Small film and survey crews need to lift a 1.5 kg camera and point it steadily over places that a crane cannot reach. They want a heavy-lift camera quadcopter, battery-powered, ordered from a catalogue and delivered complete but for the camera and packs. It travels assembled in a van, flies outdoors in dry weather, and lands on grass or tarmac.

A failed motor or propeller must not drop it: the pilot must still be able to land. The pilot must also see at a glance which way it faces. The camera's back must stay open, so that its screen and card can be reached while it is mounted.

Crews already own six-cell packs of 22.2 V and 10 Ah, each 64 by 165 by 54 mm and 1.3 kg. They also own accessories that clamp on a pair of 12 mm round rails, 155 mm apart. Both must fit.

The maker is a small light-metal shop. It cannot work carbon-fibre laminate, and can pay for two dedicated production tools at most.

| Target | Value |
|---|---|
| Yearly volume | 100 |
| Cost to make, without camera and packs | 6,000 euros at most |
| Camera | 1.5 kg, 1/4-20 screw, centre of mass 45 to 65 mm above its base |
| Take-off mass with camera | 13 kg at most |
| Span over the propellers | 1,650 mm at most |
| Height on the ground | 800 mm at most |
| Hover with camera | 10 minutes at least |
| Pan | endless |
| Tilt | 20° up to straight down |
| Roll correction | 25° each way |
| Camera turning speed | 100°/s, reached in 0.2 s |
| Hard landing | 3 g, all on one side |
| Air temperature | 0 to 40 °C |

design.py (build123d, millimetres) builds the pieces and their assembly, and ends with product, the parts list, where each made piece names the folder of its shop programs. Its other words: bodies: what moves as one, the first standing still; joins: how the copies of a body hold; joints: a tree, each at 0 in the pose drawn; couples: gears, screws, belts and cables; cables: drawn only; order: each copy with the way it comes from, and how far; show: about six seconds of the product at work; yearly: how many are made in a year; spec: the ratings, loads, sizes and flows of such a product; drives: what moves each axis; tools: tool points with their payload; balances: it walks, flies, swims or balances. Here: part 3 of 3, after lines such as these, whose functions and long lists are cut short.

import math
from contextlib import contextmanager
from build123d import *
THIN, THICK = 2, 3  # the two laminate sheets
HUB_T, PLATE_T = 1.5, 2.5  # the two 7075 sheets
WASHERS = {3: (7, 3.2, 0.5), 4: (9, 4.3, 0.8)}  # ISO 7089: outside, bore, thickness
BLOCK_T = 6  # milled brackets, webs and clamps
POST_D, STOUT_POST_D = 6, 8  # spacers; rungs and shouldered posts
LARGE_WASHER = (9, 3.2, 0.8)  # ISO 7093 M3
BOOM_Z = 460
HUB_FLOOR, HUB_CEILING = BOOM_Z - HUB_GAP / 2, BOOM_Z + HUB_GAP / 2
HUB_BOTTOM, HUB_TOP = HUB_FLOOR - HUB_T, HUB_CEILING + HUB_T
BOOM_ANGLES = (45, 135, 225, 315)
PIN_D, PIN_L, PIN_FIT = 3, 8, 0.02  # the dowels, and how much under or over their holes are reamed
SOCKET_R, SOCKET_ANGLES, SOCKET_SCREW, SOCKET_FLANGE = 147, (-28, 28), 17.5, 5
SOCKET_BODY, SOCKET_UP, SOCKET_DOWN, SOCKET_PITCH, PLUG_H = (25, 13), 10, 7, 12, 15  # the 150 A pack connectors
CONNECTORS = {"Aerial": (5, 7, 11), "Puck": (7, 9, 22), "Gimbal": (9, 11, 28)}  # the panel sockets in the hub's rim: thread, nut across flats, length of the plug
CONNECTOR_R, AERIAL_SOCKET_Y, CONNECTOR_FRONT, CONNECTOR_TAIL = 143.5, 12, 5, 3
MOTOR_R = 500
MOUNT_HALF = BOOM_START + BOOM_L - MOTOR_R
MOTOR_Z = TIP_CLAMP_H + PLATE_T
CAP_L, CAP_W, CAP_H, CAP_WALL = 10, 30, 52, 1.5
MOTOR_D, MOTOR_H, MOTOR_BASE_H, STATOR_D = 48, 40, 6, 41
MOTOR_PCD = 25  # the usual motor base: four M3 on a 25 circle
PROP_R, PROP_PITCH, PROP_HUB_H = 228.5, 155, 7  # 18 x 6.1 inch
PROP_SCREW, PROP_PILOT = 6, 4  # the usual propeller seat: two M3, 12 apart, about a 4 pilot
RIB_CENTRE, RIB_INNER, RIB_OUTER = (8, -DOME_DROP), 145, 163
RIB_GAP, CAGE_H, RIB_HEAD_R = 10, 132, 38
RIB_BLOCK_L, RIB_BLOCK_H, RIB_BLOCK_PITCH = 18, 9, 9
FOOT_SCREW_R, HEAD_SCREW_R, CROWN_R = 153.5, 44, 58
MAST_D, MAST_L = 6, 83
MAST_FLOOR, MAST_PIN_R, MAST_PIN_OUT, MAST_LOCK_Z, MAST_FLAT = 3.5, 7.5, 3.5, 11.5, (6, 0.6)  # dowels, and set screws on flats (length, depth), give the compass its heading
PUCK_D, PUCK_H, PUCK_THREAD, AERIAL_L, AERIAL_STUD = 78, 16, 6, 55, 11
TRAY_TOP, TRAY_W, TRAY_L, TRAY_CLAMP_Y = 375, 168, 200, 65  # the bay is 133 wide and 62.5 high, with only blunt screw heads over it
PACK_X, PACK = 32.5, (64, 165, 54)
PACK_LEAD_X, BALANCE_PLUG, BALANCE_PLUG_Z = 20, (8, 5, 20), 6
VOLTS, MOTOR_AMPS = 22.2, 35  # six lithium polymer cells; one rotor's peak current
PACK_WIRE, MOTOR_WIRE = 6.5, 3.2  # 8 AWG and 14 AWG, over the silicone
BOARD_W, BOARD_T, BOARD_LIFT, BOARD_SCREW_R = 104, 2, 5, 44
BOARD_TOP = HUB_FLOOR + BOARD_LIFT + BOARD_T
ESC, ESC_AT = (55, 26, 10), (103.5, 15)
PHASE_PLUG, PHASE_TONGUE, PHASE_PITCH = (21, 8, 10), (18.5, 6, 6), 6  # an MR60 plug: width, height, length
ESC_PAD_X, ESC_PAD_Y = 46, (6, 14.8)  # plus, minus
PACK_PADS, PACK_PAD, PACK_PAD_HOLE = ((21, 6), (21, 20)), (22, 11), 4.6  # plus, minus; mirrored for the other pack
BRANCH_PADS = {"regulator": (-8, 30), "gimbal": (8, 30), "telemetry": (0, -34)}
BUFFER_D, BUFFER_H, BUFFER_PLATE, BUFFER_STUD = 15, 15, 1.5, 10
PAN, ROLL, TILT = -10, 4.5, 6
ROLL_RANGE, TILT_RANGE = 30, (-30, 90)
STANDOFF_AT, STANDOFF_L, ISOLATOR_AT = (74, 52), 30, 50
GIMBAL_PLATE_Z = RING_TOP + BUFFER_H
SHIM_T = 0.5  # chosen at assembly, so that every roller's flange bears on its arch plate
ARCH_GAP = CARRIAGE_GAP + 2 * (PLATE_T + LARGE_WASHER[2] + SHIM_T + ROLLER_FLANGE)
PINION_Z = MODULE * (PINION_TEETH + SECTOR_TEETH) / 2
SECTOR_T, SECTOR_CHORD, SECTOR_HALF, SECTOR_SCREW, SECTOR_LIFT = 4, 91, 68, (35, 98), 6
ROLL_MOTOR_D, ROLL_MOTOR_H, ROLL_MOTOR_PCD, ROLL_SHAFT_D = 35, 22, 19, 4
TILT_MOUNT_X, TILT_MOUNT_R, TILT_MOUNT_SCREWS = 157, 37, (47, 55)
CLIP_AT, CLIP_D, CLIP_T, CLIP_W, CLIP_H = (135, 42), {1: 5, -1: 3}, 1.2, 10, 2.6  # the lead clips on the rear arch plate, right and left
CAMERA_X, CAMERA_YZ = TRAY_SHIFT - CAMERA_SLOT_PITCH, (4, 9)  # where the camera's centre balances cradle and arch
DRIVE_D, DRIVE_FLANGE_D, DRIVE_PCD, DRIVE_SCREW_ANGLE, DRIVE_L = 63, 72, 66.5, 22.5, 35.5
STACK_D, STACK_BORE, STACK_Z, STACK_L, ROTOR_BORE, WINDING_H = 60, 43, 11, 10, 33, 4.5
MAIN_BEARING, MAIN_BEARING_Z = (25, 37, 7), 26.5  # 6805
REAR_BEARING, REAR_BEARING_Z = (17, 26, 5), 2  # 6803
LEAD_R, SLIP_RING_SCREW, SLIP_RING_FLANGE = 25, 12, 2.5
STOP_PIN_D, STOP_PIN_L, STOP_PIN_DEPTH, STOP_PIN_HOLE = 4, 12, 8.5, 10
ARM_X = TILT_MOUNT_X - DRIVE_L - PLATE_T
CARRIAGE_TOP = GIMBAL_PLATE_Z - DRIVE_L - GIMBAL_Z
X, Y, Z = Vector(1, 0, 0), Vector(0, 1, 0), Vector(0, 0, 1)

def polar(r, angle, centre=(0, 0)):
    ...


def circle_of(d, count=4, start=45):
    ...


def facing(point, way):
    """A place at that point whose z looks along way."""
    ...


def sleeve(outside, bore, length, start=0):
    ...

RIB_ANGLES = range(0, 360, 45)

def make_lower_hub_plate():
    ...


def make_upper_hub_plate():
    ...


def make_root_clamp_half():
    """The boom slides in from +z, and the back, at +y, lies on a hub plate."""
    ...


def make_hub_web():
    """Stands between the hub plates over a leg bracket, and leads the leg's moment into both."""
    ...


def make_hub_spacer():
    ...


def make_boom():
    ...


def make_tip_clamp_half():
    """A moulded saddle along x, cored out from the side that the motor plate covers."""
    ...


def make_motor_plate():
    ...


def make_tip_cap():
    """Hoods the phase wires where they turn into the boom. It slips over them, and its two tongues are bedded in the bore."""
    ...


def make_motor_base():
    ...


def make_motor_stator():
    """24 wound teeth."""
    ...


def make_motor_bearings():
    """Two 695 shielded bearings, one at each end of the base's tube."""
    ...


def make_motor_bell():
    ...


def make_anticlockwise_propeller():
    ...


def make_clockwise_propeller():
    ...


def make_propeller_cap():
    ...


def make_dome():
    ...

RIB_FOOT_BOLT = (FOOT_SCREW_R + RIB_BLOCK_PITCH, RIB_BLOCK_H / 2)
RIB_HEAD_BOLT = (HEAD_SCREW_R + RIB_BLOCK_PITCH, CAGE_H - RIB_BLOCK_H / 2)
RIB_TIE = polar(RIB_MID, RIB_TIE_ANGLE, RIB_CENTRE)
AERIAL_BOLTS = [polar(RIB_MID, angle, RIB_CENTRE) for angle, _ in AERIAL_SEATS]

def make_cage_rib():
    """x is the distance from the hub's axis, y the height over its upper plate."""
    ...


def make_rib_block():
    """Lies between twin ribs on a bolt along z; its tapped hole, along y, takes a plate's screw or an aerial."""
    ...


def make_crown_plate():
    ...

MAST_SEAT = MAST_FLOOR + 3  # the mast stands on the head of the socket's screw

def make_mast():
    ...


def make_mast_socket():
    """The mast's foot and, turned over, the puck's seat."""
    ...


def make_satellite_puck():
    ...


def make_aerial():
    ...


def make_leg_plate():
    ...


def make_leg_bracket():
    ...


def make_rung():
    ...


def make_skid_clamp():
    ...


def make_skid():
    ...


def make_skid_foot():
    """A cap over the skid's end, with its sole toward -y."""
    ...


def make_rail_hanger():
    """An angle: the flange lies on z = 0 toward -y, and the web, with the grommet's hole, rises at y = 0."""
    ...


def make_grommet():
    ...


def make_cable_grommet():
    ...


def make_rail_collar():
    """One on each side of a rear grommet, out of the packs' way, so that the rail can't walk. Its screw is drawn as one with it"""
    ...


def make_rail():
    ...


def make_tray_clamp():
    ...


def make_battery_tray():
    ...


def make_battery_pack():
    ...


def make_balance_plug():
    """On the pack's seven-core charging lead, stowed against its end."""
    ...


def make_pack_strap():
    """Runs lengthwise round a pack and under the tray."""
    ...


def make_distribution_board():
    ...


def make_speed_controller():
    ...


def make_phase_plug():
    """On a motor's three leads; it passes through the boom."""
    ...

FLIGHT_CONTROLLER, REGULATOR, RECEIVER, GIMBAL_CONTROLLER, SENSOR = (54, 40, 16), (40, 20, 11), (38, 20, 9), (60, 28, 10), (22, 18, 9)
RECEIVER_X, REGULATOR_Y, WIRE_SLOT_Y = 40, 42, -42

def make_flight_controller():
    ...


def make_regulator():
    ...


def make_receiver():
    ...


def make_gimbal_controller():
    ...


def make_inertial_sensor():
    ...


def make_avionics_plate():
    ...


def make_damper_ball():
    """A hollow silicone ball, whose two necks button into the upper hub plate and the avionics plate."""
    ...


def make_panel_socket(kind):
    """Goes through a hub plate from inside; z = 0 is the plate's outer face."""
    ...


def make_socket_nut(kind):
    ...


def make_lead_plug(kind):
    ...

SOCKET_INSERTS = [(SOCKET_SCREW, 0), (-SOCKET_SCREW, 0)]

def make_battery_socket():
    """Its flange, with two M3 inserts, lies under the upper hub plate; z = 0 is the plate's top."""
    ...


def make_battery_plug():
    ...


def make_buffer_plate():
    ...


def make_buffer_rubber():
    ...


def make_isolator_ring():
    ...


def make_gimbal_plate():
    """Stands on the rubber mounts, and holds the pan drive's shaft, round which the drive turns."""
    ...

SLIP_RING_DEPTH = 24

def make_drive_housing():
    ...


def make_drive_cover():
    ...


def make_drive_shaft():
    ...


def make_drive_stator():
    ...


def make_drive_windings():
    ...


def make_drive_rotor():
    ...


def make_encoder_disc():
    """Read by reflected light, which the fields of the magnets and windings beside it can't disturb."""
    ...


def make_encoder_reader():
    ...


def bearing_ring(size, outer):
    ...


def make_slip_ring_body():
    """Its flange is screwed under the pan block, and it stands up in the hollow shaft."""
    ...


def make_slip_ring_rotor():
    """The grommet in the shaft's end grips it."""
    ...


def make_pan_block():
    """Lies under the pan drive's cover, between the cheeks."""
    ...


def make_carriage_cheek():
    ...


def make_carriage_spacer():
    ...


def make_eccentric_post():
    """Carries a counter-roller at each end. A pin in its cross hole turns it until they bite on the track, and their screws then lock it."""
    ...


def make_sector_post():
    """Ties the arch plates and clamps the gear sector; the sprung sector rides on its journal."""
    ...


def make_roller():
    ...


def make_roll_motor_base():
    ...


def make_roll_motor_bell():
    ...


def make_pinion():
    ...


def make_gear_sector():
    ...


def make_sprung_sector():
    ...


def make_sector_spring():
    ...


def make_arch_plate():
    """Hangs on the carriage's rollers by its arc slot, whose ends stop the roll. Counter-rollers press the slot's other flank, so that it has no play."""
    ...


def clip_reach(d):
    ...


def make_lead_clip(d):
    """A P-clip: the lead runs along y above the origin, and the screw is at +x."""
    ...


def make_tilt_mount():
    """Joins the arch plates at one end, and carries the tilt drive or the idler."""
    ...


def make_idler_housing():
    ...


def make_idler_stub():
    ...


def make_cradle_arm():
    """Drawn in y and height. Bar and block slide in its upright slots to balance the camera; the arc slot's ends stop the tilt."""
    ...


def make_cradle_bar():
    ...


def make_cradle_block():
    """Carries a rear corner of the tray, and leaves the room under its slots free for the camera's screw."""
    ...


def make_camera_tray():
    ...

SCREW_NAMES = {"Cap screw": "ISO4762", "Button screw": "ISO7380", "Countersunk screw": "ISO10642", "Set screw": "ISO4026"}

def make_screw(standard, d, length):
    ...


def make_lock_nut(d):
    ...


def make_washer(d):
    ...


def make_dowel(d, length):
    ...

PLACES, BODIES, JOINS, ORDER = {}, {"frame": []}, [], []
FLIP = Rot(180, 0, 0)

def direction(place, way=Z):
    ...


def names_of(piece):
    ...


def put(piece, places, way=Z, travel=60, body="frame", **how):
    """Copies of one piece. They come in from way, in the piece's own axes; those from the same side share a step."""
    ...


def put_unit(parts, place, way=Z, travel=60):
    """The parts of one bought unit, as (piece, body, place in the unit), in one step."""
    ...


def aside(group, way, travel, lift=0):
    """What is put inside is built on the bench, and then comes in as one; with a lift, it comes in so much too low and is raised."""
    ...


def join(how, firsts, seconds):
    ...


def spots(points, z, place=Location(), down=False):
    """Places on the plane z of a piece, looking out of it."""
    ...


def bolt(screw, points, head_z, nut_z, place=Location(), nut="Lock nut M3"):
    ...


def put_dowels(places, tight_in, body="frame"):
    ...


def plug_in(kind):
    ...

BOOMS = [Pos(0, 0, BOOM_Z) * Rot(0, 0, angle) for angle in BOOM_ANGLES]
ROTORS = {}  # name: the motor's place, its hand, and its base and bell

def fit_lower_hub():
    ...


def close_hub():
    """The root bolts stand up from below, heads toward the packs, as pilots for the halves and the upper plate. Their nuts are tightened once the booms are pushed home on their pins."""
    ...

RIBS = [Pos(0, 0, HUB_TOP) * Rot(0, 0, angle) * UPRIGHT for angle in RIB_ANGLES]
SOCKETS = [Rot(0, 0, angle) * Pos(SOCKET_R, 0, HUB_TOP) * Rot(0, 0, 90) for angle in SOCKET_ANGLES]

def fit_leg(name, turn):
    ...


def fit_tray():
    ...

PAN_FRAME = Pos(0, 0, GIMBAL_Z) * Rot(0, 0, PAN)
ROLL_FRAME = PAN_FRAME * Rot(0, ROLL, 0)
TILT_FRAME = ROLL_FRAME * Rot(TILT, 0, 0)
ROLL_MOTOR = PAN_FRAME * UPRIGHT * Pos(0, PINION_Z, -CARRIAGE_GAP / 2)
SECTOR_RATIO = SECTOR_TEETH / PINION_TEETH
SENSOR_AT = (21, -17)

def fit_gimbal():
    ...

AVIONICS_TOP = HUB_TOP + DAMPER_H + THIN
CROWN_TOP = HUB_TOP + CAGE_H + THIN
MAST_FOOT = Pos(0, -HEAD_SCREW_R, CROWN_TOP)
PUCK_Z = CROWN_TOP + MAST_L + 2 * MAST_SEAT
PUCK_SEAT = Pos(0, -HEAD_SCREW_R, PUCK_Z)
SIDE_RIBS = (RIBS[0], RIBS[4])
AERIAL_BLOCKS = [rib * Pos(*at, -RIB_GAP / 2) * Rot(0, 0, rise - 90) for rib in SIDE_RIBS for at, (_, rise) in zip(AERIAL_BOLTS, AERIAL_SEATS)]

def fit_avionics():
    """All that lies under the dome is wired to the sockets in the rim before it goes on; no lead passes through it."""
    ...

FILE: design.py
def fit_cage():
    """Each rib is laid against its foot block from the side; the crown closes the cage."""
    face = RIB_GAP / 2 + THIN
    for k, rib in enumerate(RIBS):
        sidelong = lambda side: {"path": [direction(rib, Z * 2 * side), direction(rib, Z * 2 * side + X * 80)]}
        put("Cage rib", [rib * Pos(0, 0, RIB_GAP / 2)], **sidelong(1))
        put("Rib spacer", spots([RIB_TIE], -RIB_GAP / 2, rib), Y)
        put("Rib block", [rib * Pos(*RIB_HEAD_BOLT, -RIB_GAP / 2)], Y)
        if rib in SIDE_RIBS:
            put("Rib block", AERIAL_BLOCKS[k // 2:k // 2 + 2], Y)
        put("Cage rib", [rib * Pos(0, 0, -face)], **sidelong(-1))
        bolt("Button screw M3x20", [RIB_FOOT_BOLT, RIB_TIE], face, -face, rib)
        if rib in SIDE_RIBS:
            bolt("Button screw M3x20", AERIAL_BOLTS, face, -face, rib)
        put("Button screw M3x20", spots([RIB_HEAD_BOLT], -face, rib, True), travel=22)
        put("Lock nut M3", spots([RIB_HEAD_BOLT], face, rib), travel=8)
    put("Crown plate", [Pos(0, 0, CROWN_TOP - THIN)])
    put("Button screw M3x10", spots([polar(HEAD_SCREW_R, a) for a in RIB_ANGLES if a != 270], CROWN_TOP))
    put("Aerial", [at * facing((-RIB_BLOCK_PITCH, RIB_BLOCK_H / 2, RIB_GAP / 2), Y) for at in AERIAL_BLOCKS], travel=20)
    plug_in("Aerial")


def fit_mast():
    def fit_socket(name, place, screw):
        with aside(name, direction(place), 30):
            put_dowels([place * Pos(0, MAST_PIN_R, PIN_L - MAST_PIN_OUT) * FLIP], put("Mast socket", [place]))
        put(screw, [place * Pos(0, 0, MAST_FLOOR)], travel=30)

    seat = PUCK_SEAT * Rot(0, 180, 0)
    fit_socket("mast foot", MAST_FOOT, "Cap screw M3x12")
    put("Mast", [MAST_FOOT * Pos(0, 0, MAST_SEAT)])
    with aside("puck", Z, 40):
        put("Satellite puck", [PUCK_SEAT])
        fit_socket("puck's seat", seat, "Cap screw M3x8")
    put("Set screw M3x3", [at * facing((0, MAST_D / 2 - MAST_FLAT[1] + 3, MAST_LOCK_Z), Y) for at in (MAST_FOOT, seat)], travel=10)
    plug_in("Puck")


def lead_end(side):
    """The end of a pack that its leads leave, with y pointing out: the front of the right pack, the back of the left."""
    return Pos(0, side * PACK[1] / 2, 0) * Rot(0, 0, 90 - 90 * side)


def fit_packs_and_propellers():
    seats = [Pos(side * PACK_X, 0, TRAY_TOP) for side in (1, -1)]
    packs = [put_unit([("Battery pack", "frame"), ("Balance plug", "frame", lead_end(side) * Pos(side * -PACK_LEAD_X, 0, BALANCE_PLUG_Z))], seat, -Y, 300)[0] for side, seat in zip((-1, 1), seats)]
    straps = put("Pack strap", seats, in_place="threaded")
    join("tie", straps * 2, packs + ["Battery tray-1"] * 2)  # closed on their own hooks
    for piece, socket, mate in zip(("Red battery plug", "Teal battery plug"), SOCKETS, names_of("Battery socket")):
        join("press", put(piece, [socket * Pos(0, 0, SOCKET_UP)], travel=20), [mate])  # held by its sprung contacts
    for rotor, (seat, over, hand, _, _) in ROTORS.items():
        hub = seat * Pos(0, 0, MOTOR_H + PROP_HUB_H / 2)
        put("Anticlockwise propeller" if hand > 0 else "Clockwise propeller", [hub * over], Vector(direction(over)), body=rotor)
        put("Propeller cap", [hub * Pos(0, 0, PROP_HUB_H / 2)], body=rotor)
        put("Button screw M3x14", spots([(PROP_SCREW, 0), (-PROP_SCREW, 0)], PROP_HUB_H / 2 + THIN, hub), body=rotor)


fit_lower_hub()
close_hub()
fit_leg("right leg", 0)
fit_leg("left leg", 180)
fit_tray()
fit_gimbal()
fit_avionics()
fit_cage()
fit_mast()
fit_packs_and_propellers()


# ---------------------------------------------------------------- wiring

def wire(d, finish, *runs):
    """A cable through corners that are rounded to a little over three diameters. A run is (body, place, corners)."""
    corners = [(body, (place * Pos(*p)).position) for body, place, points in runs for p in points]
    stop = lambda body, at, way: [body, [round(v, 2) for v in at], [round(v, 3) for v in way]]
    ways = [(b - a).normalized() for (_, a), (_, b) in zip(corners, corners[1:])]
    through = [stop(*corners[0], ways[0])]
    for (body, at), before, after in zip(corners[1:], ways, ways[1:]):
        reach = 3.2 * d * math.tan(math.radians(before.get_angle(after)) / 2)
        through += [stop(body, at - before * reach, before), stop(body, at + after * reach, after)]
    return {"d": d, "finish": finish, "through": through + [stop(*corners[-1], ways[-1])]}


WORLD = Location()
RED, BLACK = "#c0281e rubber", "black rubber"
FACE_Y = 1 - FLIGHT_CONTROLLER[0] / 2  # the flight controller's sockets


def rotor_wires():
    """For each speed controller: plus, minus, signal, and three phases through the boom."""
    near, far, level = ESC_AT[0] - ESC[0] / 2, ESC_AT[0] + ESC[0] / 2 + PHASE_PLUG[2], HUB_FLOOR + ESC[2] / 2
    on_pad, hairpin, inlet = BOARD_TOP + MOTOR_WIRE / 2, 6.5 * MOTOR_WIRE, MOTOR_Z + MOTOR_BASE_H / 2
    for k, boom in enumerate(BOOMS):
        for side in (1, -1):
            bay, y = Rot(0, 0, BOOM_ANGLES[k] - 45 * side), side * ESC_AT[1]
            for pad, lead, finish in zip(ESC_PAD_Y, (-6, 6), (RED, BLACK)):
                yield wire(MOTOR_WIRE, finish, ("frame", bay, [(ESC_PAD_X, side * pad, on_pad), (54, side * pad, on_pad), (near - 6, y + side * lead, level), (near, y + side * lead, level)]))
            x = 6 * k - 9 + 1.5 * side
            yield wire(1.6, BLACK, ("frame", bay, [(near, y, level + 3), (near - 7, y - 3 * side, level + 3), (near - 12, y - 3 * side, BOOM_Z + 11)]),
                       ("frame", WORLD, [(x, 0, BOOM_Z + 11), (x, 0, HUB_TOP + 8), (x, WIRE_SLOT_Y + 4, HUB_TOP + 8), (x, WIRE_SLOT_Y + 4, AVIONICS_TOP + 6), (x, FACE_Y, AVIONICS_TOP + 6)]))
            for phase in (-1, 0, 1):
                lane, across, turn = y + side * PHASE_PITCH * phase, -side * (MOTOR_WIRE + 0.2) * phase, MOTOR_R + MOUNT_HALF + CAP_L - 3.5
                back, inside = level + hairpin, side * (inlet - hairpin)
                yield wire(MOTOR_WIRE, BLACK, ("frame", bay, [(far, lane, level), (far + hairpin / 2, lane, level), (far + hairpin / 2, lane, back), (46 + 3 * phase, lane, back)]),
                           ("frame", boom, [(41 + 4 * phase, across, inside), (turn, across, inside), (turn, across, side * inlet), (MOTOR_R + STATOR_D / 2 - 4.5, across, side * inlet)]))


def pack_wires():
    """Each pack's two leads to its plug and from the socket on to the board, and its balance lead."""
    hairpin, top, level = 6.5 * PACK_WIRE, SOCKET_UP + PLUG_H, BOOM_Z - 4
    for side, socket in zip((-1, 1), SOCKETS):
        inside = ([(86.5, 52, level - 5), (80, 35, level), (54, PACK_PADS[0][1], level), (40, PACK_PADS[0][1], level)],
                  [(81, 58, level - 5), (75, 37, level), (57, PACK_PADS[1][1], level), (40, PACK_PADS[1][1], level)])
        pack = Pos(-side * PACK_X, 0, TRAY_TOP)
        for pole, finish in enumerate((RED, BLACK)):
            pin, z, out = side * SOCKET_PITCH * (pole - 0.5), 14 + 8 * pole, PACK[1] / 2
            yield wire(PACK_WIRE, finish, ("frame", pack, [(PACK_LEAD_X, side * out, z), (PACK_LEAD_X, side * (out + 34), z), (135 + side * PACK_X, side * (out + 34), z)]),
                       ("frame", socket, [(pin, -hairpin, TRAY_TOP + z - HUB_TOP), (pin, -hairpin, top + hairpin / 2), (pin, 0, top + hairpin / 2), (pin, 0, top)]))
            x, y = PACK_PADS[pole]
            run = [*inside[pole], (x + 8, y, BOARD_TOP + PACK_WIRE / 2), (x, y, BOARD_TOP + PACK_WIRE / 2)]
            yield wire(PACK_WIRE, finish, ("frame", socket, [(pin, 0, -SOCKET_DOWN), (pin, 0, level - 5 - HUB_TOP)]), ("frame", WORLD, [(a, side * b, c) for a, b, c in run]))
        x, plug = side * -PACK_LEAD_X, BALANCE_PLUG_Z + BALANCE_PLUG[2]
        yield wire(2, "white rubber", ("frame", pack * lead_end(side), [(x, 0, plug + 20), (x, 11, plug + 20), (x, BALANCE_PLUG[1] / 2, plug + 5), (x, BALANCE_PLUG[1] / 2, plug)]))


def avionics_wires():
    low, high, tail = HUB_TOP + 5.5, AVIONICS_TOP + 5.5, HUB_CEILING - CONNECTOR_TAIL
    on_frame = lambda d, finish, points: wire(d, finish, ("frame", WORLD, points))
    plug_top = lambda kind: CONNECTOR_FRONT + CONNECTORS[kind][2]
    yield on_frame(2.4, RED, [(*BRANCH_PADS["regulator"], BOARD_TOP), (*BRANCH_PADS["regulator"], low), (31, 37, low), (31, 37, high), (REGULATOR[0] / 2 - 1, REGULATOR_Y - 2, high)])
    yield on_frame(2, RED, [(-REGULATOR[0] / 2, REGULATOR_Y - 2, high), (-31, 37, high), (-31, 37, low), (-15, WIRE_SLOT_Y + 3, low), (-15, WIRE_SLOT_Y + 3, high), (-14, FACE_Y, high)])
    yield on_frame(1.6, BLACK, [(*BRANCH_PADS["telemetry"], BOARD_TOP), (*BRANCH_PADS["telemetry"], high + 5), (BRANCH_PADS["telemetry"][0], FACE_Y, high + 5)])
    yield wire(3, BLACK, ("frame", WORLD, [(-18, -52, PUCK_Z), (-18, -52, PUCK_Z - 36), (-11, -52, PUCK_Z - 58), (-12, -58, CROWN_TOP + 14), (0, -65, CROWN_TOP)]),  # the puck's lead, down between the front ribs
               ("frame", RIBS[6], [*((*polar(RIB_INNER + 3.5, angle, RIB_CENTRE), 0) for angle in (61, 50, 40)), (CONNECTOR_R, plug_top("Puck") + 16, 0), (CONNECTOR_R, plug_top("Puck"), 0)]))
    yield on_frame(3, BLACK, [(0, -CONNECTOR_R, tail), (0, -CONNECTOR_R, tail - 11), (0, -100, tail - 11), (5, -100, high + 5), (5, FACE_Y, high + 5)])
    for side, rib in zip((1, -1), SIDE_RIBS):
        x, end = side * RECEIVER_X, RECEIVER[0] / 2
        for core, finish in enumerate((RED, BLACK, "white rubber")):  # plus, minus and signal
            lane, level = x + side * 2 * (core - 1), high + 1.6 * (core + 1.5)
            yield on_frame(1.4, finish, [(lane, 1 - end, high - 1), (lane, -35, high - 1), (side * 12, -35, level), (side * 12, FACE_Y, level)])
        for n, under_rib in enumerate(((24,), (48, 38, 29))):  # each aerial's coax to its plug, and from the socket on to the receiver
            y = AERIAL_SOCKET_Y * (2 * n - 1)
            yield wire(1.2, BLACK, ("frame", AERIAL_BLOCKS[1 - side + n], [(-RIB_BLOCK_PITCH, rise, RIB_GAP / 2) for rise in (RIB_BLOCK_H / 2 - AERIAL_STUD, -12)]),
                       ("frame", rib, [*((*polar(RIB_INNER - 5, angle, RIB_CENTRE), -side * y) for angle in under_rib), (CONNECTOR_R, plug_top("Aerial") + 8, -side * y), (CONNECTOR_R, plug_top("Aerial"), -side * y)]))
            yield on_frame(1.2, BLACK, [(side * CONNECTOR_R, y, tail), (side * CONNECTOR_R, y, tail - 4), (side * 108, y, tail - 4), (side * 108, y, high - 1),
                                        (x + side * (4 - 8 * n), end + 9 + 5 * n, high - 1), (x + side * (4 - 8 * n), end, high - 1)])


def gimbal_wires():
    back, half, tail = ARCH_GAP / 2 + PLATE_T + 5, GIMBAL_CONTROLLER[0] / 2, HUB_FLOOR + CONNECTOR_TAIL
    on_frame = lambda d, finish, points: wire(d, finish, ("frame", WORLD, points))
    yield on_frame(3, RED, [(*BRANCH_PADS["gimbal"], BOARD_TOP), (*BRANCH_PADS["gimbal"], BOOM_Z), (0, 50, BOOM_Z - 2), (0, CONNECTOR_R - 1.5, BOOM_Z - 2), (0, CONNECTOR_R - 1.5, tail)])
    yield on_frame(1.6, "white rubber", [(14, FACE_Y, AVIONICS_TOP + 4), (14, WIRE_SLOT_Y + 6, AVIONICS_TOP + 4), (14, WIRE_SLOT_Y + 6, BOOM_Z + 4), (0, 24, BOOM_Z + 4),  # the command line
                                         (0, CONNECTOR_R + 1.5, BOOM_Z + 4), (0, CONNECTOR_R + 1.5, tail)])
    over = GIMBAL_PLATE_Z + 8
    yield on_frame(3, BLACK, [(0, CONNECTOR_R, HUB_BOTTOM - CONNECTOR_FRONT - CONNECTORS["Gimbal"][2]), (0, CONNECTOR_R, over), (0, 0, over), (0, 0, GIMBAL_PLATE_Z - DRIVE_L + SLIP_RING_DEPTH + 9.1)])
    under = CARRIAGE_TOP - BLOCK_T - SLIP_RING_FLANGE
    loop = lambda side, n=0: [(side * (52 + 5 * n), 4 - 6 * n, under - 9.7), (side * (64 + 5 * n), 12, 168), (side * (56 + 5 * n), 44, 166)]
    into = lambda side, n=0: ("roll", ROLL_FRAME, [(side * (52 + 5 * n), 46, 119 - 5 * n), (side * 42, back, 119 - 5 * n), (side * (half - (side < 0)), back, 119 - 5 * n)])
    yield wire(3, BLACK, ("pan", PAN_FRAME, [(0, 0, under), (0, 0, under - 9.7), *loop(1)]), into(1))  # from the slip ring
    x, z = polar(ROLL_MOTOR_D / 2, 130, (0, PINION_Z))
    yield wire(3, BLACK, ("pan", PAN_FRAME, [(x, 14, z), (x - 4.2, 14, under - 9.7), *loop(-1)]), into(-1))  # the roll motor's
    yield wire(3, BLACK, ("pan", PAN_FRAME, [(-LEAD_R, 0, CARRIAGE_TOP + STACK_Z - WINDING_H), (-LEAD_R, 0, under - 9.7), *loop(-1, 1)]), into(-1, 1))  # the pan motor's

    def along(side):
        x, y = side * (CLIP_AT[0] + clip_reach(CLIP_D[side])), ARCH_GAP / 2 + PLATE_T + CLIP_T + CLIP_D[side] / 2
        return [(side * (half - (side < 0)), back, 105), (side * 60, back, 105), (x, y, 80), (x, y, 28), (side * 177, y + 6, 28)]

    for lane, finish in ((1.25, RED), (-1.25, BLACK)):  # the tilt motor's phases, and its encoder's lead
        yield wire(2.5, finish, ("roll", ROLL_FRAME * Pos(lane, 0, lane), [*along(1), (177, 0, LEAD_R), (TILT_MOUNT_X - STACK_Z + WINDING_H, 0, LEAD_R)]))
    yield wire(3, BLACK, ("roll", ROLL_FRAME, [*along(-1), (-178, 0, 0)]),
               ("tilt", TILT_FRAME, [(13 - ARM_X, 0, 0), (6 - ARM_X, 3, 23), (4.5 - ARM_X, SENSOR_AT[0], 23), (4.5 - ARM_X, SENSOR_AT[0], SENSOR_AT[1] + SENSOR[0] / 2 - 1)]))


def screw_sizes(name):
    kind, size = name.rsplit(" M", 1)
    return (SCREW_NAMES[kind], *map(int, size.split("x")))


def copies(piece, shape=None):
    shape = shape or make_screw(*screw_sizes(piece))
    return [place * shape for place in PLACES[piece]]


if __name__ == "__main__":
    boom, tip_clamp_half, battery_plug = make_boom(), make_tip_clamp_half(), make_battery_plug()
    assembly = Compound(children=[
        *copies("Lower hub plate", make_lower_hub_plate()),  # Lower hub plate
        *copies("Rail hanger", make_rail_hanger()),  # Rail hanger
        *copies("Grommet", make_grommet()),  # Grommet
        *copies("Cable grommet", make_cable_grommet()),  # Cable grommet

        *copies("Board spacer", sleeve(POST_D, 3.2, BOARD_LIFT)),  # Board spacer
        *copies("Distribution board", make_distribution_board()),  # Distribution board
        *copies("Speed controller", make_speed_controller()),  # Speed controller
        *copies("Root clamp half", make_root_clamp_half()),  # Root clamp half
        *copies("Dowel", make_dowel(PIN_D, PIN_L)),  # Dowel
        *copies("Stop pin", make_dowel(STOP_PIN_D, STOP_PIN_L)),  # Stop pin
        *copies("Washer M3", make_washer(3)),  # Washer M3
        *copies("Washer M4", make_washer(4)),  # Washer M4
        *copies("Phase plug", make_phase_plug()),  # Phase plug
        *copies("Rail collar", make_rail_collar()),  # Rail collar
        *copies("Motor lead clip", make_lead_clip(CLIP_D[1])),  # Motor lead clip
        *copies("Sensor lead clip", make_lead_clip(CLIP_D[-1])),  # Sensor lead clip
        *copies("Boom", boom),  # Boom
        *copies("Tip clamp half", tip_clamp_half),  # Tip clamp half
        *copies("Motor plate", make_motor_plate()),  # Motor plate
        *copies("Motor base", make_motor_base()),  # Motor base
        *copies("Motor stator", make_motor_stator()),  # Motor stator
        *copies("Motor bearings", make_motor_bearings()),  # Motor bearings
        *copies("Motor bell", make_motor_bell()),  # Motor bell
        *copies("Tip cap", make_tip_cap()),  # Tip cap
        *copies("Red boom", boom),  # Red boom
        *copies("Red tip clamp half", tip_clamp_half),  # Red tip clamp half
        *copies("Hub web", make_hub_web()),  # Hub web
        *copies("Hub spacer", make_hub_spacer()),  # Hub spacer
        *copies("Upper hub plate", make_upper_hub_plate()),  # Upper hub plate
        *copies("Rib block", make_rib_block()),  # Rib block
        *copies("Buffer plate", make_buffer_plate()),  # Buffer plate
        *copies("Buffer rubber", make_buffer_rubber()),  # Buffer rubber
        *copies("Battery socket", make_battery_socket()),  # Battery socket
        *copies("Damper ball", make_damper_ball()),  # Damper ball
        *copies("Aerial socket", make_panel_socket("Aerial")),  # Aerial socket
        *copies("Aerial socket nut", make_socket_nut("Aerial")),  # Aerial socket nut
        *copies("Aerial plug", make_lead_plug("Aerial")),  # Aerial plug
        *copies("Puck socket", make_panel_socket("Puck")),  # Puck socket
        *copies("Puck socket nut", make_socket_nut("Puck")),  # Puck socket nut
        *copies("Puck plug", make_lead_plug("Puck")),  # Puck plug
        *copies("Gimbal socket", make_panel_socket("Gimbal")),  # Gimbal socket
        *copies("Gimbal socket nut", make_socket_nut("Gimbal")),  # Gimbal socket nut
        *copies("Gimbal plug", make_lead_plug("Gimbal")),  # Gimbal plug
        *copies("Leg plate", make_leg_plate()),  # Leg plate
        *copies("Rung", make_rung()),  # Rung
        *copies("Leg bracket", make_leg_bracket()),  # Leg bracket
        *copies("Skid clamp", make_skid_clamp()),  # Skid clamp
        *copies("Skid", make_skid()),  # Skid
        *copies("Skid foot", make_skid_foot()),  # Skid foot
        *copies("Battery tray", make_battery_tray()),  # Battery tray
        *copies("Tray clamp", make_tray_clamp()),  # Tray clamp
        *copies("Standoff", sleeve(POST_D, 3, STANDOFF_L)),  # Standoff
        *copies("Rail", make_rail()),  # Rail
        *copies("Gimbal plate", make_gimbal_plate()),  # Gimbal plate
        *copies("Drive housing", make_drive_housing()),  # Drive housing
        *copies("Main bearing outer ring", bearing_ring(MAIN_BEARING, True)),  # Main bearing outer ring
        *copies("Main bearing inner ring", bearing_ring(MAIN_BEARING, False)),  # Main bearing inner ring
        *copies("Drive shaft", make_drive_shaft()),  # Drive shaft
        *copies("Drive stator", make_drive_stator()),  # Drive stator
        *copies("Drive windings", make_drive_windings()),  # Drive windings
        *copies("Drive rotor", make_drive_rotor()),  # Drive rotor
        *copies("Encoder disc", make_encoder_disc()),  # Encoder disc
        *copies("Drive cover", make_drive_cover()),  # Drive cover
        *copies("Rear bearing outer ring", bearing_ring(REAR_BEARING, True)),  # Rear bearing outer ring
        *copies("Rear bearing inner ring", bearing_ring(REAR_BEARING, False)),  # Rear bearing inner ring
        *copies("Encoder reader", make_encoder_reader()),  # Encoder reader
        *copies("Slip ring body", make_slip_ring_body()),  # Slip ring body
        *copies("Slip ring rotor", make_slip_ring_rotor()),  # Slip ring rotor
        *copies("Isolator ring", make_isolator_ring()),  # Isolator ring
        *copies("Pan block", make_pan_block()),  # Pan block
        *copies("Carriage cheek", make_carriage_cheek()),  # Carriage cheek
        *copies("Roll motor base", make_roll_motor_base()),  # Roll motor base
        *copies("Roll motor bell", make_roll_motor_bell()),  # Roll motor bell
        *copies("Pinion", make_pinion()),  # Pinion
        *copies("Carriage spacer", make_carriage_spacer()),  # Carriage spacer
        *copies("Shim", sleeve(6, 3.05, SHIM_T)),  # Shim
        *copies("Roller washer", sleeve(*LARGE_WASHER)),  # Roller washer
        *copies("Eccentric post", make_eccentric_post()),  # Eccentric post
        *copies("Roller", make_roller()),  # Roller
        *copies("Arch plate", make_arch_plate()),  # Arch plate
        *copies("Sector spacer", sleeve(POST_D, 3.2, SECTOR_LIFT)),  # Sector spacer
        *copies("Gear sector", make_gear_sector()),  # Gear sector
        *copies("Sprung sector", make_sprung_sector()),  # Sprung sector
        *copies("Sector spring", make_sector_spring()),  # Sector spring
        *copies("Sector post", make_sector_post()),  # Sector post
        *copies("Tilt mount", make_tilt_mount()),  # Tilt mount
        *copies("Idler housing", make_idler_housing()),  # Idler housing
        *copies("Idler stub", make_idler_stub()),  # Idler stub
        *copies("Gimbal controller", make_gimbal_controller()),  # Gimbal controller
        *copies("Cradle arm", make_cradle_arm()),  # Cradle arm
        *copies("Cradle bar", make_cradle_bar()),  # Cradle bar
        *copies("Cradle block", make_cradle_block()),  # Cradle block
        *copies("Camera tray", make_camera_tray()),  # Camera tray
        *copies("Inertial sensor", make_inertial_sensor()),  # Inertial sensor
        *copies("Avionics plate", make_avionics_plate()),  # Avionics plate
        *copies("Flight controller", make_flight_controller()),  # Flight controller
        *copies("Regulator", make_regulator()),  # Regulator
        *copies("Receiver", make_receiver()),  # Receiver
        *copies("Dome", make_dome()),  # Dome
        *copies("Crown plate", make_crown_plate()),  # Crown plate
        *copies("Cage rib", make_cage_rib()),  # Cage rib
        *copies("Rib spacer", sleeve(POST_D, 3.2, RIB_GAP)),  # Rib spacer
        *copies("Aerial", make_aerial()),  # Aerial
        *copies("Mast socket", make_mast_socket()),  # Mast socket
        *copies("Mast", make_mast()),  # Mast
        *copies("Satellite puck", make_satellite_puck()),  # Satellite puck
        *copies("Battery pack", make_battery_pack()),  # Battery pack
        *copies("Balance plug", make_balance_plug()),  # Balance plug
        *copies("Pack strap", make_pack_strap()),  # Pack strap
        *copies("Red battery plug", battery_plug),  # Red battery plug
        *copies("Teal battery plug", battery_plug),  # Teal battery plug
        *copies("Anticlockwise propeller", make_anticlockwise_propeller()),  # Anticlockwise propeller
        *copies("Propeller cap", make_propeller_cap()),  # Propeller cap
        *copies("Clockwise propeller", make_clockwise_propeller()),  # Clockwise propeller
        *copies("Button screw M3x10"),  # Button screw M3x10
        *copies("Button screw M3x14"),  # Button screw M3x14
        *copies("Button screw M3x16"),  # Button screw M3x16
        *copies("Button screw M3x20"),  # Button screw M3x20
        *copies("Button screw M3x8"),  # Button screw M3x8
        *copies("Button screw M4x16"),  # Button screw M4x16
        *copies("Button screw M4x12"),  # Button screw M4x12
        *copies("Cap screw M3x8"),  # Cap screw M3x8
        *copies("Cap screw M3x10"),  # Cap screw M3x10
        *copies("Cap screw M3x12"),  # Cap screw M3x12
        *copies("Cap screw M3x16"),  # Cap screw M3x16
        *copies("Cap screw M3x45"),  # Cap screw M3x45
        *copies("Cap screw M3x50"),  # Cap screw M3x50
        *copies("Countersunk screw M3x8"),  # Countersunk screw M3x8
        *copies("Lock nut M3", make_lock_nut(3)),  # Lock nut M3
        *copies("Lock nut M4", make_lock_nut(4)),  # Lock nut M4
        *copies("Set screw M3x3"),  # Set screw M3x3
        *copies("Set screw M3x5"),  # Set screw M3x5
    ])

CARBON, BLACK_ALU, GREY_ALU, BARE_ALU = "#19191b plastic", "black anodised", "grey anodised", "aluminium"
LAMINATE, ALU, STRONG_ALU, ACETAL = "phenolic laminate", "aluminium 6061-T6", "aluminium 7075-T6", "acetal (POM)"


def made(material, finish, *names):
    return {name: {"folder": name.lower().replace(" ", "_"), "material": material, "finish": finish} for name in names}


def bought(what, material, finish, grams, **more):
    return {"bought": what, "material": material, "finish": finish, "grams": grams, **more}


def female(points, start, end, d=3, pitch=0.5):
    return [{"male": False, "d": d, "pitch": pitch, "from": [x, y, start], "to": [x, y, end]} for x, y in points]


def hinge(name, on, place, way, **more):
    return {"name": name, "type": "hinge", "on": on, "moves": name, "at": list(place.position), "axis": direction(place, way), **more}


def spin(turns):
    return {rotor: 360 * turns for rotor in ROTORS}


OUTRUNNER = "brushless outrunner motor 4120, 360 KV, 22.2 V 35 A, shaft 5 with a 4 pilot"
TORQUE_MOTOR = "frameless torque motor 60 x 10, bore 33, 0.5 N m"
ROLL_DRIVE = "brushless gimbal motor 2808 with encoder, 22.2 V, 0.07 N m, shaft 4 with flat"
BUFFER = "rubber buffer mount 15 x 15 M4, two studs 10 mm"
SLIP_RING = "capsule slip ring 12.4 mm with a two-hole flange, 12 ways of 2 A"
PLUG = "keyed two-pole battery plug, 8 mm contacts, anti-spark, 150 A"
FLIGHT_PACK = "lithium polymer flight battery pack 6S 22.2 V 10 Ah 25 C, with balance lead"
WIDE_WASHER = "large washer M3, 9 x 0.8, ISO 7093"
CONNECTOR_TYPES = {"Aerial": ("MCX coaxial {}, 50 ohm", 1.2, 0.3, 1.1), "Puck": ("keyed push-pull {}, size 00, 4 poles, 2 A", 2.2, 0.5, 4),
                   "Gimbal": ("keyed push-pull {}, size 0B, 4 poles, 7 A", 3.5, 0.7, 10)}  # grams of socket, nut and plug


def connector_pieces(kind):
    name, socket, nut, plug = CONNECTOR_TYPES[kind]
    thread = lambda male, start, end: [{"male": male, "d": CONNECTORS[kind][0], "pitch": 0.5, "from": [0, 0, start], "to": [0, 0, end]}]
    return {f"{kind} socket": bought(name.format("panel socket"), "brass", "blackened steel", socket, threads=thread(True, -HUB_T, CONNECTOR_FRONT)),
            f"{kind} socket nut": bought(f"panel nut M{CONNECTORS[kind][0]} x 0.5", "brass", "blackened steel", nut, threads=thread(False, 0, 2)),
            f"{kind} plug": bought(name.format("cable plug"), "brass", "blackened steel", plug)}


CAMERA_AT = list((TILT_FRAME * Pos(CAMERA_X, *CAMERA_YZ)).position)
product = {
    "name": "Heavy-lift coaxial camera quadcopter",
    "yearly": 100,
    "pieces": {
        **made(LAMINATE, CARBON, "Cage rib", "Crown plate", "Battery tray", "Avionics plate", "Isolator ring"),
        **made(STRONG_ALU, BLACK_ALU, "Boom", "Skid", "Rail", "Mast", "Lower hub plate", "Upper hub plate", "Motor plate", "Leg plate", "Gimbal plate", "Carriage cheek", "Arch plate", "Cradle arm", "Camera tray"),
        **made(ALU, BLACK_ALU, "Root clamp half", "Hub web", "Hub spacer", "Rib block", "Rung", "Skid clamp", "Tray clamp", "Drive housing", "Drive cover",
               "Pan block", "Carriage spacer", "Tilt mount", "Idler housing", "Cradle bar", "Cradle block", "Eccentric post", "Sector post"),
        **made(ALU, GREY_ALU, "Leg bracket"),
        **made(ALU, BARE_ALU, "Mast socket", "Drive shaft", "Idler stub", "Propeller cap"),
        **made("aluminium 5052-H32", BARE_ALU, "Rail hanger"),
        **made("PA6-GF30", "black plastic", "Tip clamp half"),
        "Red tip clamp half": {"folder": "tip_clamp_half", "material": "PA6-GF30", "finish": "#b3181c plastic"},
        "Red boom": {"folder": "boom", "material": STRONG_ALU, "finish": "#b3181c anodised"},
        **made("PA12", "#2a282e plastic", "Tip cap"),
        **made("PC", "#2b241e plastic", "Dome"),
        **made("brass C360", "brass", "Pinion"),
        **made(ACETAL, "black plastic", "Gear sector", "Sprung sector"),
        **made("stainless steel 304", "stainless steel", "Sector spring"),
        **made("FR4", "green plastic", "Distribution board"),
        "Motor base": bought(OUTRUNNER, "aluminium 7075", BLACK_ALU, 22, threads=female(circle_of(MOTOR_PCD), 0, MOTOR_BASE_H)),
        "Motor stator": bought(OUTRUNNER, "copper on silicon steel", "copper", 88),
        "Motor bearings": bought(OUTRUNNER, "bearing steel", "steel", 5),
        "Motor bell": bought(OUTRUNNER, "aluminium and steel", BLACK_ALU, 60, threads=female([(PROP_SCREW, 0), (-PROP_SCREW, 0)], MOTOR_H, MOTOR_H - 6.5)),
        "Anticlockwise propeller": bought("carbon propeller 18 x 6.1, anticlockwise", "carbon fibre", "#37322c plastic", 35),
        "Clockwise propeller": bought("carbon propeller 18 x 6.1, clockwise", "carbon fibre", "#37322c plastic", 35),
        "Speed controller": bought("brushless speed controller 22.2 V 40 A, opto, with MR60 socket", "aluminium and glass-epoxy", "black plastic", 45),
        "Phase plug": bought("MR60 plug, three poles, 30 A, 60 A peak", "PA6", "black plastic", 4),
        "Flight controller": bought("flight controller 5 V 2 W with gyroscopes, accelerometers and barometer", "aluminium", "grey anodised", 85),
        "Regulator": bought("step-down regulator 22.2 V to 5 V 3 A", "ABS", "black plastic", 28),
        "Receiver": bought("2.4 GHz telemetry receiver 5 V", "ABS", "black plastic", 14),
        "Aerial": bought("2.4 GHz whip aerial with M3 stud", "TPE", "black plastic", 3, threads=[{"male": True, "d": 3, "pitch": 0.5, "from": [0, 0, 0], "to": [0, 0, -AERIAL_STUD]}]),
        "Satellite puck": bought("satellite receiver and compass puck 5 V", "ABS", "#efe6cf plastic", 45, threads=female([(0, 0)], 0, PUCK_THREAD)),
        "Gimbal controller": bought("three-axis brushless gimbal controller 22.2 V, 3 x 8 A", "ABS", "black plastic", 30),
        "Inertial sensor": bought("gimbal inertial sensor 5 V", "ABS", "#4a3520 plastic", 6),
        "Battery pack": bought(FLIGHT_PACK, "lithium polymer", "#3b4256 plastic", 1300),
        "Balance plug": bought(FLIGHT_PACK, "PA6", "white plastic", 1),
        "Battery socket": bought("keyed two-pole panel socket, 8 mm contacts, 150 A", "PA6", "black plastic", 22, threads=female(SOCKET_INSERTS, -HUB_T, -HUB_T - SOCKET_FLANGE)),
        "Red battery plug": bought(PLUG, "PA6", "#c81e28 plastic", 20),
        "Teal battery plug": bought(PLUG, "PA6", "#1f8a96 plastic", 20),
        **{name: piece for kind in CONNECTORS for name, piece in connector_pieces(kind).items()},
        "Pack strap": bought("hook-and-loop strap 20 x 500", "fabric", "#8f2630 plastic", 9, flexible=True),
        "Skid foot": bought("rubber skid shoe for tube dia. 14, with a sole", "rubber", "black rubber", 6),
        "Rail collar": bought("split clamp collar 12 x 25 x 6 with its M3 screw", "aluminium", BLACK_ALU, 6.5),
        "Grommet": bought("rubber grommet for a 16 mm hole, 16 x 12, 2.5 mm panel", "rubber", "black rubber", 1.5, flexible=True),
        "Damper ball": bought("hollow silicone damper ball 14 x 15 for 6.5 mm holes, 1.5 N/mm, 50 g load", "silicone, 30 shore a", "black rubber", 0.9, flexible=True),
        "Buffer plate": bought(BUFFER, "zinc steel", "zinc steel", 2.9, threads=[{"male": True, "d": 4, "pitch": 0.7, "from": [0, 0, 0], "to": [0, 0, -BUFFER_STUD]}]),
        "Buffer rubber": bought(BUFFER, "rubber, 55 shore a", "black rubber", 2.4, flexible=True),
        "Drive stator": bought(TORQUE_MOTOR, "laminated silicon steel", "steel", 67.9),
        "Drive windings": bought(TORQUE_MOTOR, "copper, potted", "copper", 70),
        "Drive rotor": bought(TORQUE_MOTOR, "steel ring with neodymium magnets", "nickel", 53.6),
        "Encoder disc": bought("reflective optical code disc 40 x 19.5, absolute", "aluminium", "aluminium", 2.6),
        "Encoder reader": bought("reflective optical encoder board 5 V, 16 bit, for a gap of 1.8", "glass-epoxy", "green plastic", 1),
        "Slip ring body": bought(SLIP_RING, "PA6", "black plastic", 8),
        "Slip ring rotor": bought(SLIP_RING, "brass", "brass", 3),
        "Roll motor base": bought(ROLL_DRIVE, "aluminium and copper", BLACK_ALU, 38, threads=female(circle_of(ROLL_MOTOR_PCD), 0, 6)),
        "Roll motor bell": bought(ROLL_DRIVE, "aluminium and steel", BLACK_ALU, 24),
        "Roller": bought("flanged ball bearing MF93ZZ, 3 x 9 x 4", "bearing steel", "steel", 1.3),  # its outer ring turns; drawn as one piece
        "Shim": bought("shim ring 3 x 6 x 0.5, steel, DIN 988", "steel", "steel", 0.08),
        "Roller washer": bought(WIDE_WASHER, "stainless steel", "blackened steel", 0.35),
        "Cable grommet": bought("rubber sleeve grommet for an 8 mm hole, bore 6, 9 long", "rubber", "black rubber", 0.3, flexible=True),
        "Motor lead clip": bought("nylon P-clip 5 mm, 10 wide, M4, black", "PA6", "black plastic", 0.6, flexible=True),
        "Sensor lead clip": bought("nylon P-clip 3 mm, 10 wide, M4, black", "PA6", "black plastic", 0.5, flexible=True),
        "Standoff": bought("aluminium round spacer M3 x 30, threaded, outside 6", "aluminium", BLACK_ALU, 1.81, threads=female([(0, 0)], 0, STANDOFF_L)),
        "Rib spacer": bought("aluminium round spacer M3 x 10, plain, outside 6", "aluminium", BLACK_ALU, 0.55),
        "Sector spacer": bought("aluminium round spacer M3 x 6, plain, outside 6", "aluminium", BLACK_ALU, 0.33),
        "Board spacer": bought("round spacer M3 x 5, bore 3.2, outside 6, nylon", "PA6", "white plastic", 0.12),
        **{f"{size} bearing {ring} ring": {"bought": f"BEARING {number}"} for size, number in (("Main", 6805), ("Rear", 6803)) for ring in ("outer", "inner")},
        **{name: {"bought": "{} M{}x{}".format(*screw_sizes(name)), "finish": "blackened steel"} for name in PLACES if " screw M" in name},
        **{f"Lock nut M{d}": {"bought": f"ISO10511 M{d}", "finish": "stainless steel"} for d in (3, 4)},
        **{f"Washer M{d}": {"bought": f"ISO7089 M{d}", "finish": "blackened steel"} for d in WASHERS},
        "Stop pin": bought("hardened dowel pin 4 m6 x 12, steel, ISO 8734", "hardened steel, 60 HRC", "steel", 1.18),
        "Dowel": {"bought": f"ISO2338 {PIN_D}x{PIN_L}"},
    },
    "bodies": BODIES,
    "joins": JOINS,  # screws in tapped holes carry a nylon locking patch
    "joints": [
        *(hinge(rotor, "frame", seat * over, Z * hand) for rotor, (seat, over, hand, _, _) in ROTORS.items()),
        hinge("pan", "frame", PAN_FRAME, Z),
        hinge("roll", "pan", PAN_FRAME, Y, range=[-ROLL_RANGE - ROLL, ROLL_RANGE - ROLL]),
        hinge("pinion", "pan", ROLL_MOTOR, -Z),
        hinge("tilt", "roll", ROLL_FRAME, X, range=[end - TILT for end in TILT_RANGE]),
    ],
    "couples": [{"follows": "pinion", "drive": "roll", "ratio": -SECTOR_RATIO, "between": ["Pinion-1", "Gear sector-1"]}],
    "drives": [
        *({"joint": rotor, "by": [base, bell], "rated": 0.66, "peak": 0.9, "speed": 48000} for rotor, (_, _, _, base, bell) in ROTORS.items()),  # 25 and 35 A; 8,000 rpm unloaded
        {"joint": "pan", "by": ["Drive rotor-1", "Drive stator-1"], "rated": 0.5, "peak": 0.7, "speed": 120},  # 5.5 A, and the controller's 8 A
        {"joint": "roll", "by": ["Roll motor base-1", "Roll motor bell-1"], "rated": 0.75, "peak": 1.1, "speed": 120},  # 0.07 and 0.1 N m, through 12 to 1 at 90%
        {"joint": "tilt", "by": ["Drive stator-2", "Drive rotor-2"], "rated": 0.5, "peak": 0.7, "speed": 120},
    ],
    "tools": [{"on": "Camera tray-1", "at": CAMERA_AT, "payload_kg": 1.5}],  # the slots of tray and arms balance it about roll and tilt
    "balances": True,
    # Rails: 22.2 V from two 10 Ah, 250 A packs in parallel, by two 150 A plugs and 8 AWG leads to the distribution board. Loaded hover, at 4,100 rpm, takes 80 A and lasts 12 minutes.
    #   All eight rotors at their rating take 200 A, and at their peak 280 A, 140 A a plug; the board bears all of that from either pack.
    #   22.2 V by 14 AWG leads to eight 40 A speed controllers; each drives one rotor by a plug and three 14 AWG phase wires in the boom, and has a signal lead from the flight controller.
    #   22.2 V, by a 3 A resettable fuse, to the regulator, whose 5 V, 3 A feed the flight controller and, through it, both receivers and the puck. A divider gives it the pack voltage.
    #   The puck and the four aerials plug into the hub's rim, outside the dome.
    #   22.2 V, by a 4 A resettable fuse, and the command line from the flight controller meet in the gimbal's socket under the hub. They pass its plug and the slip ring (six ways for
    #   the supply, two for commands, four spare for video and shutter) to the gimbal controller. This drives the pan and roll motors by slack loops, and the tilt motor along the arch.
    #   The inertial sensor's lead passes through the idler.
    #   There are no brakes, fans, main fuse or stop button, and the packs have no cut-out, since a trip would drop the craft. Still missing are a fuse for each speed controller and a larger one for each pack. The flight controller lands it on low voltage,
    #   the radio disarms the motors, pulling the two plugs isolates the craft, and the packs are charged off it, through their balance leads.
    #   The pan and roll encoders' leads are cores of their motors' cables
    "cables": [*rotor_wires(), *pack_wires(), *avionics_wires(), *gimbal_wires()],
    "order": ORDER,
    "show": [
        {"move": {**spin(2), "pan": -PAN, "roll": -ROLL, "tilt": -TILT}, "seconds": 1, "steady": True},
        {"move": {**spin(6), "pan": 70, "tilt": 35}, "seconds": 1.3, "steady": True},
        {"move": {**spin(10), "pan": -50, "roll": 22, "tilt": 80}, "seconds": 1.3, "steady": True},
        {"move": {**spin(14), "pan": -20, "roll": -26, "tilt": -25}, "seconds": 1.3, "steady": True},
        {"move": {**spin(17), "pan": 0, "roll": 0, "tilt": 0}, "seconds": 1.1, "steady": True},
    ],
    "spec": {"grams": 9500, "volts": VOLTS,
             "loads": [{"on": "Camera tray-1", "newtons": 15, "way": [0, 0, -1], "at": CAMERA_AT},  # the camera, balanced
                       *({"on": base, "newtons": 39, "way": [0, 0, 1], "at": list(seat.position)} for seat, _, _, base, _ in ROTORS.values())]},  # one rotor's thrust at 35 A
}
